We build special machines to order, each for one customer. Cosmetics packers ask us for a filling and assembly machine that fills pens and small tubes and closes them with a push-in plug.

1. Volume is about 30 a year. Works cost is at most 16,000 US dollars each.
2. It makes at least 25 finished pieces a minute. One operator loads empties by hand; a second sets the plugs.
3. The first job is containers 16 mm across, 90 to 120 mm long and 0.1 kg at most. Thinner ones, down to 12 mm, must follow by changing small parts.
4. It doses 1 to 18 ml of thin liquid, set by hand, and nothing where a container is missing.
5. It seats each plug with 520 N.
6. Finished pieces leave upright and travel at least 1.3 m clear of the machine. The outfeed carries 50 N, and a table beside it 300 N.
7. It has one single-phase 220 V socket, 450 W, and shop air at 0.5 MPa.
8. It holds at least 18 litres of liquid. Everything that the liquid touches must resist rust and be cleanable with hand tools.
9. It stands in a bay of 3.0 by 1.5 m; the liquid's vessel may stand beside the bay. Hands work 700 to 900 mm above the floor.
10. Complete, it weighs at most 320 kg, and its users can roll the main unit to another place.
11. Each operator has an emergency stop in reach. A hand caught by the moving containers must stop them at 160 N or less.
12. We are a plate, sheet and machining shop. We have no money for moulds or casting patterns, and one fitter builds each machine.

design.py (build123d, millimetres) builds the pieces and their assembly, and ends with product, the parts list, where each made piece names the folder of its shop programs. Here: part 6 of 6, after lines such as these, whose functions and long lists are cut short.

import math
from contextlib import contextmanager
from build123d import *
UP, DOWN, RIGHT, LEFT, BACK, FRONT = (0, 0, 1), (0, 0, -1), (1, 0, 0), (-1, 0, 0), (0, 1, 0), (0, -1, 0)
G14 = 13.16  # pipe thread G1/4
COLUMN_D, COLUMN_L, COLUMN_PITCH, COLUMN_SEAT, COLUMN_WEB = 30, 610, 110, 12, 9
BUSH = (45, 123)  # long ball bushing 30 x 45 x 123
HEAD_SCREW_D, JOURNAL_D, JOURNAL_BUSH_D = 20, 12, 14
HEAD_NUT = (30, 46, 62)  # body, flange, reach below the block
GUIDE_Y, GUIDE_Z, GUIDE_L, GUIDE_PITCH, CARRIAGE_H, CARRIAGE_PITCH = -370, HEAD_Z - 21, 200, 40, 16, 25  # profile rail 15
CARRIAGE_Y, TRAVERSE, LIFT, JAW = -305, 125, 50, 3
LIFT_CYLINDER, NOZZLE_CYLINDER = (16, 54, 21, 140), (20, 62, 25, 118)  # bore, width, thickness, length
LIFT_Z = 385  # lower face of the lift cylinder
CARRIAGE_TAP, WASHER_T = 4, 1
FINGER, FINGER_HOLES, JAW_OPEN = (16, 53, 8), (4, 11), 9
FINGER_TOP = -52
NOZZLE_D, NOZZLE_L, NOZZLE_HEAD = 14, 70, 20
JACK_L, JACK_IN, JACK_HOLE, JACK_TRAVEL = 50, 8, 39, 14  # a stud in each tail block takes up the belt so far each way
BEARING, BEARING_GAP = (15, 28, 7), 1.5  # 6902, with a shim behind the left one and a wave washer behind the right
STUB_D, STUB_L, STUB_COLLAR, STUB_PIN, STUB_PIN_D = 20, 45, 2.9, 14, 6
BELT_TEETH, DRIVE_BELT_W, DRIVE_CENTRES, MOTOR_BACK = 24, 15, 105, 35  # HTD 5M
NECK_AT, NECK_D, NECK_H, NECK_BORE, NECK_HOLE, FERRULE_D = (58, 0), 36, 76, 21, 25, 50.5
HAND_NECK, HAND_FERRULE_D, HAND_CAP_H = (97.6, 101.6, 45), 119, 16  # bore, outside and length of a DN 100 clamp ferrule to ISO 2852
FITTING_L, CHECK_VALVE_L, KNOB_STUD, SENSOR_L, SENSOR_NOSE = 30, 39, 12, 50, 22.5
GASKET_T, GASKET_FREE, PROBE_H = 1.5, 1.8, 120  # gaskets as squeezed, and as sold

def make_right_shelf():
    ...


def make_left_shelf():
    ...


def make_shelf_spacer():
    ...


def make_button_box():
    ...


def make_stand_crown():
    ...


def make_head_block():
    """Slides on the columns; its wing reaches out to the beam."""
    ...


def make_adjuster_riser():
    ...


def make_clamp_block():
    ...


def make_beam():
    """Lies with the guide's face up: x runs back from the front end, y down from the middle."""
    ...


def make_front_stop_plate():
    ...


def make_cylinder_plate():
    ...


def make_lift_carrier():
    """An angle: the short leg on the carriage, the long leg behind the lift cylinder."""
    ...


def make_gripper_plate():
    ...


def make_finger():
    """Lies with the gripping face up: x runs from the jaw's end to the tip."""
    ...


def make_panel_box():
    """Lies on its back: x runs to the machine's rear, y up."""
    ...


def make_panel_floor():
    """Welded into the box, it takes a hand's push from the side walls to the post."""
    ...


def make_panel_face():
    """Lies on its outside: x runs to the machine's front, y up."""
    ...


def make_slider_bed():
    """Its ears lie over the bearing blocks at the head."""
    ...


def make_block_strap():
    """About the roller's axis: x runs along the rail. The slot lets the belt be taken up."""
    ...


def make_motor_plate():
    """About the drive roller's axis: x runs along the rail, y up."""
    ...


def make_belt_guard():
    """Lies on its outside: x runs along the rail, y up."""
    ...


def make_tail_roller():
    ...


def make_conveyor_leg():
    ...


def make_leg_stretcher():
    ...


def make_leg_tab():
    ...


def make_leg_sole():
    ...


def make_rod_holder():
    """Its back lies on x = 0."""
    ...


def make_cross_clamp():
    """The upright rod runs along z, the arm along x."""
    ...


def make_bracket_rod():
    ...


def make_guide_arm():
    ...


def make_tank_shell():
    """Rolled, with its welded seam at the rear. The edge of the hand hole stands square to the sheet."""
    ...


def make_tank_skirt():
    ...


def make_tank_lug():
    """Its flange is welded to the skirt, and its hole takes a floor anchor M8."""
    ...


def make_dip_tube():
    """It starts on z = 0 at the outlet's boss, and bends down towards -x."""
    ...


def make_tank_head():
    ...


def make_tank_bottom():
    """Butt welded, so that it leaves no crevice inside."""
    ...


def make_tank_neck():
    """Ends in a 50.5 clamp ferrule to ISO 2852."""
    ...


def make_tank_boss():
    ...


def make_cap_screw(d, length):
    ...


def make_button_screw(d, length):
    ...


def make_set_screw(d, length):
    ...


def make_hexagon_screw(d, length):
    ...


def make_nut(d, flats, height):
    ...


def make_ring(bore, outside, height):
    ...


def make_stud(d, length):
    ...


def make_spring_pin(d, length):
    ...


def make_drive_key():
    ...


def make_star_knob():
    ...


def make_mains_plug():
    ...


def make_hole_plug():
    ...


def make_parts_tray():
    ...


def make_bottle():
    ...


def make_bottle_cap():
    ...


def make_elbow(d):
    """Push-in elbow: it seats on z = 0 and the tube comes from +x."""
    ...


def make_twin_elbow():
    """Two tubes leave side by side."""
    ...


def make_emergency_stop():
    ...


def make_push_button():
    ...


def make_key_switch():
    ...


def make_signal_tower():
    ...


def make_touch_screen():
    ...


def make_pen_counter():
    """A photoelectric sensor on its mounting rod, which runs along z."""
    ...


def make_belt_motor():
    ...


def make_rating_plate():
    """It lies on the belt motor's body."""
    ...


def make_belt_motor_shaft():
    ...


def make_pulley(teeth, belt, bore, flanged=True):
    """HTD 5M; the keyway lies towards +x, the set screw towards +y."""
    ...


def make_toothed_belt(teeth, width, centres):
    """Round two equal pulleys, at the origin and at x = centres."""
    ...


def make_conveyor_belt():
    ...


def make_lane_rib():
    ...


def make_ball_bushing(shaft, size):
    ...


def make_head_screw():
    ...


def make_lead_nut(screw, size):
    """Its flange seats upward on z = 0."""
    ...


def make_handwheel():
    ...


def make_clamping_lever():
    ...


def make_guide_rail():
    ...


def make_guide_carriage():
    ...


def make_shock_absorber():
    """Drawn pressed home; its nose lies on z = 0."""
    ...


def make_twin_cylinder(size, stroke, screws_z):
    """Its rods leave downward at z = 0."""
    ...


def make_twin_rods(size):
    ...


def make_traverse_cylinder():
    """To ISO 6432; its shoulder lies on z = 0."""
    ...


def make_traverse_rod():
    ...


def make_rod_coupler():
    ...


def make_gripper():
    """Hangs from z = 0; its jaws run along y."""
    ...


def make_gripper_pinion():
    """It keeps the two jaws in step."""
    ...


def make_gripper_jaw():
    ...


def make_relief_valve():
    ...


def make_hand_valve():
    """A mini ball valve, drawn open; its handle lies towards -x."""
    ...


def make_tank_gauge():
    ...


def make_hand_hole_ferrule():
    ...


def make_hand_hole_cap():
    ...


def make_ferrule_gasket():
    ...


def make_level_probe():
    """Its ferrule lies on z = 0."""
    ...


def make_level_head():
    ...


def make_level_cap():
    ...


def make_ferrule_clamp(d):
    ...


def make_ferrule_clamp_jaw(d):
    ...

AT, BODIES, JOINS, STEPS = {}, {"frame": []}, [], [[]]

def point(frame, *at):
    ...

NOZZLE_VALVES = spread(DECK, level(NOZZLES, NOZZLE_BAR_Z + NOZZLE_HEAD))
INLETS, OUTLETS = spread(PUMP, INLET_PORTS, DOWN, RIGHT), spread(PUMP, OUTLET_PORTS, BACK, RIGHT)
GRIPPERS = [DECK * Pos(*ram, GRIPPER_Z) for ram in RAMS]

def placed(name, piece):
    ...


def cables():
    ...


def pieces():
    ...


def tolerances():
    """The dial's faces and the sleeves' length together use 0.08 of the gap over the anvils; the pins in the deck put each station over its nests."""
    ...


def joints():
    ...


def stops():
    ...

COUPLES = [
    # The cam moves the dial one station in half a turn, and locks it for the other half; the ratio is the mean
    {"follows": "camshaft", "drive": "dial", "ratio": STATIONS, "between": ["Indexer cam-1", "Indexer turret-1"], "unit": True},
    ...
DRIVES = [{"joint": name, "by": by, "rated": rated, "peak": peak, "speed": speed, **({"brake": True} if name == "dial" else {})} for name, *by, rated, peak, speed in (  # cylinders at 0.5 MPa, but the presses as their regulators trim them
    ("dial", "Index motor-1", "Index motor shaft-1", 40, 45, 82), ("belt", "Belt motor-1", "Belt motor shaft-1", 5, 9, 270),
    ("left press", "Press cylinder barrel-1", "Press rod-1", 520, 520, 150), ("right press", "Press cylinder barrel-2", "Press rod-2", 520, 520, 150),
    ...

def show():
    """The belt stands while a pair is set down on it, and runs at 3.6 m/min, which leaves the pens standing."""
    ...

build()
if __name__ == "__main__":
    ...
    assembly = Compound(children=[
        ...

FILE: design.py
        *placed("Spring pin 6x50", make_spring_pin(STUB_PIN_D, 50)),  # Spring pin 6x50
        *placed("Bearing shim", make_ring(22, 27.8, BEARING_GAP)),  # Bearing shim
        *placed("Tail roller", make_tail_roller()),  # Tail roller
        *placed("Take-up stud", make_stud(5, JACK_L)),  # Take-up stud
        *placed("Block strap", make_block_strap()),  # Block strap
        *placed("Cap screw with thread lock M5x20", make_cap_screw(5, 20)),  # Cap screw with thread lock M5x20
        *placed("Button screw M5x10", make_button_screw(5, 10)),  # Button screw M5x10
        *placed("Hexagon screw M5x10", make_hexagon_screw(5, 10)),  # Hexagon screw M5x10
        *placed("Motor plate", make_motor_plate()),  # Motor plate
        *placed("Slider bed", make_slider_bed()),  # Slider bed
        *placed("Conveyor belt", make_conveyor_belt()),  # Conveyor belt
        *placed("Lane rib", make_lane_rib()),  # Lane rib
        *placed("Belt motor", make_belt_motor()),  # Belt motor
        *placed("Rating plate", make_rating_plate()),  # Rating plate
        *placed("Belt motor shaft", make_belt_motor_shaft()),  # Belt motor shaft
        *placed("Cap screw M6x80", make_cap_screw(6, 80)),  # Cap screw M6x80
        *placed("Drive key", make_drive_key()),  # Drive key
        *placed("Belt pulley", make_pulley(BELT_TEETH, DRIVE_BELT_W, BEARING[0])),  # Belt pulley
        *placed("Drive belt", make_toothed_belt(BELT_TEETH, DRIVE_BELT_W, DRIVE_CENTRES)),  # Drive belt
        *placed("Belt guard", make_belt_guard()),  # Belt guard
        *placed("Leg stretcher", make_leg_stretcher()),  # Leg stretcher
        *placed("Conveyor leg", make_conveyor_leg()),  # Conveyor leg
        *placed("Leg tab", make_leg_tab()),  # Leg tab
        *placed("Leg sole", make_leg_sole()),  # Leg sole
        *placed("Star knob", make_star_knob()),  # Star knob
        *placed("Rod holder", make_rod_holder()),  # Rod holder
        *placed("Bracket rod", make_bracket_rod()),  # Bracket rod
        *placed("Cross clamp", make_cross_clamp()),  # Cross clamp
        *placed("Guide arm", make_guide_arm()),  # Guide arm
        *placed("Set screw M5x6", make_set_screw(5, 6)),  # Set screw M5x6
        *placed("Pen counter", make_pen_counter()),  # Pen counter
        *placed("Head block", make_head_block()),  # Head block
        *placed("Head bushing", make_ball_bushing(COLUMN_D, BUSH)),  # Head bushing
        *placed("Head screw", make_head_screw()),  # Head screw
        *placed("Head nut", make_lead_nut(HEAD_SCREW_D, HEAD_NUT)),  # Head nut
        *placed("Beam", make_beam()),  # Beam
        *placed("Cap screw with thread lock M6x20", make_cap_screw(6, 20)),  # Cap screw with thread lock M6x20
        *placed("Guide rail", make_guide_rail()),  # Guide rail
        *placed("Guide carriage", make_guide_carriage()),  # Guide carriage
        *placed("Cap screw with thread lock M3x12", make_cap_screw(3, 12)),  # Cap screw with thread lock M3x12
        *placed("Lift carrier", make_lift_carrier()),  # Lift carrier
        *placed("Thick washer", make_ring(3.2, 9, WASHER_T)),  # Thick washer
        *placed("Cap screw with thread lock M3x14", make_cap_screw(3, 14)),  # Cap screw with thread lock M3x14
        *placed("Rod coupler", make_rod_coupler()),  # Rod coupler
        *placed("Front stop plate", make_front_stop_plate()),  # Front stop plate
        *placed("Cap screw with thread lock M5x25", make_cap_screw(5, 25)),  # Cap screw with thread lock M5x25
        *placed("Shock absorber", make_shock_absorber()),  # Shock absorber
        *placed("Thin nut M8", make_nut(8, 13, 4)),  # Thin nut M8
        *placed("Cylinder plate", make_cylinder_plate()),  # Cylinder plate
        *placed("Traverse cylinder", make_traverse_cylinder()),  # Traverse cylinder
        *placed("Traverse rod", make_traverse_rod()),  # Traverse rod
        *placed("Thin nut M6", make_nut(6, 10, 3)),  # Thin nut M6
        *placed("Lift cylinder", make_twin_cylinder(LIFT_CYLINDER, LIFT, GUIDE_Z - LIFT_Z)),  # Lift cylinder
        *placed("Lift rods", make_twin_rods(LIFT_CYLINDER)),  # Lift rods
        *placed("Gripper plate", make_gripper_plate()),  # Gripper plate
        *placed("Gripper", make_gripper()),  # Gripper
        *placed("Gripper pinion", make_gripper_pinion()),  # Gripper pinion
        *placed("Gripper jaw", make_gripper_jaw()),  # Gripper jaw
        *placed("Finger", make_finger()),  # Finger
        *placed("Cap screw with thread lock M4x12", make_cap_screw(4, 12)),  # Cap screw with thread lock M4x12
        *placed("Cap screw with thread lock M4x16", make_cap_screw(4, 16)),  # Cap screw with thread lock M4x16
        *placed("Cap screw with thread lock M4x30", make_cap_screw(4, 30)),  # Cap screw with thread lock M4x30
        *placed("Stand crown", make_stand_crown()),  # Stand crown
        *placed("Adjuster riser", make_adjuster_riser()),  # Adjuster riser
        *placed("Clamp block", make_clamp_block()),  # Clamp block
        *placed("Cap screw M5x50", make_cap_screw(5, 50)),  # Cap screw M5x50
        *placed("Clamping lever", make_clamping_lever()),  # Clamping lever
        *placed("Handwheel", make_handwheel()),  # Handwheel
        *placed("Panel box", make_panel_box()),  # Panel box
        *placed("Panel floor", make_panel_floor()),  # Panel floor
        *placed("Key switch", make_key_switch()),  # Key switch
        *placed("Button nut", make_ring(22, 29, 6)),  # Button nut
        *placed("Cap screw M8x20", make_cap_screw(8, 20)),  # Cap screw M8x20
        *placed("Signal tower", make_signal_tower()),  # Signal tower
        *placed("Panel face", make_panel_face()),  # Panel face
        *placed("Touch screen", make_touch_screen()),  # Touch screen
        *placed("Emergency stop", make_emergency_stop()),  # Emergency stop
        *placed("Start button", make_push_button()),  # Start button
        *placed("Stop button", make_push_button()),  # Stop button
        *placed("Button box", make_button_box()),  # Button box
        *placed("Black plug", make_hole_plug()),  # Black plug
        *placed("Shelf spacer", make_shelf_spacer()),  # Shelf spacer
        *placed("Right shelf", make_right_shelf()),  # Right shelf
        *placed("Left shelf", make_left_shelf()),  # Left shelf
        *placed("Parts tray", make_parts_tray()),  # Parts tray
        *placed("Bottle", make_bottle()),  # Bottle
        *placed("Bottle cap", make_bottle_cap()),  # Bottle cap
        *placed("Tank shell", make_tank_shell()),  # Tank shell
        *placed("Tank boss", make_tank_boss()),  # Tank boss
        *placed("Hand hole ferrule", make_hand_hole_ferrule()),  # Hand hole ferrule
        *placed("Dip tube", make_dip_tube()),  # Dip tube
        *placed("Tank bottom", make_tank_bottom()),  # Tank bottom
        *placed("Tank skirt", make_tank_skirt()),  # Tank skirt
        *placed("Tank lug", make_tank_lug()),  # Tank lug
        *placed("Tank head", make_tank_head()),  # Tank head
        *placed("Tank neck", make_tank_neck()),  # Tank neck
        *placed("Vent valve", make_hand_valve()),  # Vent valve
        *placed("Outlet cock", make_hand_valve()),  # Outlet cock
        *placed("Elbow G1/4", make_elbow(G14)),  # Elbow G1/4
        *placed("Twin elbow", make_twin_elbow()),  # Twin elbow
        *placed("Relief valve", make_relief_valve()),  # Relief valve
        *placed("Hand hole gasket", make_ring(HAND_NECK[0], HAND_FERRULE_D, GASKET_FREE)),  # Hand hole gasket
        *placed("Hand hole cap", make_hand_hole_cap()),  # Hand hole cap
        *placed("Hand hole clamp jaw", make_ferrule_clamp_jaw(HAND_FERRULE_D)),  # Hand hole clamp jaw
        *placed("Hand hole clamp", make_ferrule_clamp(HAND_FERRULE_D)),  # Hand hole clamp
        *placed("Tank gauge", make_tank_gauge()),  # Tank gauge
        *placed("Ferrule gasket", make_ferrule_gasket()),  # Ferrule gasket
        *placed("Level probe", make_level_probe()),  # Level probe
        *placed("Level head", make_level_head()),  # Level head
        *placed("Level cap", make_level_cap()),  # Level cap
        *placed("Ferrule clamp jaw", make_ferrule_clamp_jaw(FERRULE_D)),  # Ferrule clamp jaw
        *placed("Ferrule clamp", make_ferrule_clamp(FERRULE_D)),  # Ferrule clamp
        *placed("Mains plug", make_mains_plug()),  # Mains plug
    ])

    product = {
        "name": "Rotary filling and assembly machine", "yearly": 30,
        "pieces": pieces(), "bodies": BODIES, "joins": JOINS, "joints": joints(), "stops": stops(), "couples": COUPLES, "drives": DRIVES, "tolerances": tolerances(),
        "tools": [{"on": f"Finger-{finger}", "at": point(gripper, 0, JAW_OPEN, FINGER_TOP - FINGER[1] + 10), "payload_kg": 0.1} for finger, gripper in zip((1, 3), GRIPPERS)],
        # 220 V 6 A rail, from the plug through the 30 mA residual current breaker: the fan, the 24 V supply, and behind the contactor the inverter (index motor, 1.1 A),
        #   that motor's brake coil (0.1 A) and the speed controller (belt motor and its tachometer, 0.6 A). The earth wire goes to the terminal row, and on to
        #   the motors and to the studs on backplate, front panel, deck and the three covers.
        # 24 V 5 A rail, from the power supply: PLC, touch screen, signal tower, valve island, dump valve, safety relay and all sensors, 1.7 A in all.
        # PLC inputs, by grey leads: dwell switch, the clutch's trip switch, two nest sensors, pen counter, level transmitter and the reed switches of every cylinder
        #   and gripper. Each pump has a valve of its own, and doses only where the nest sensor has seen a pen.
        # Both emergency stops lie in series on the safety relay, which drops the contactor and the dump valve: the brake then stops the dial in 0.1 s, and pilot
        #   check valves hold nozzles and lift where they are, and the air below the press pistons. The air above these is vented, so that a hand can lift the rams.
        #   Start, stop and key switch are PLC inputs.
        # Air, 0.5 MPa: inlet, service unit, valve island, two throttled tubes to each cylinder and gripper; a branch feeds the tank through its regulator and vent valve.
        "cables": cables(),
        "order": STEPS[0], "show": show(),
        "carries": [{"on": ["Slider bed-1"], "newtons": 50}, {"on": ["Table top-1"], "newtons": 300}, {"on": ["Right shelf-1"], "newtons": 30}, {"on": ["Left shelf-1"], "newtons": 30}],
        "spec": {"grams": 250000, "volts": 220, "watts": 450,
                 "loads": [{"on": "Anvil-1", "newtons": 520, "way": list(DOWN)}, {"in": "Tank shell-1", "bar": 2.5}, {"in": "Dosing cylinder-1", "bar": 5}, {"in": "Pump barrel-1", "bar": 5.9}],
                 "flows": [{"of": "water", "bar": 5, "in": point(inlet, 0, 0, CHECK_VALVE_L - 3), "out": point(outlet, 0, 0, CHECK_VALVE_L - 3), "bore": 4} for inlet, outlet in zip(INLETS, OUTLETS)]
                 + [{"of": "water", "bar": 1, "in": point(valve, 0, 0, CHECK_VALVE_L - 3), "out": point(valve, 0, 0, 3 - NOZZLE_HEAD - NOZZLE_L), "bore": 3} for valve in NOZZLE_VALVES]}}
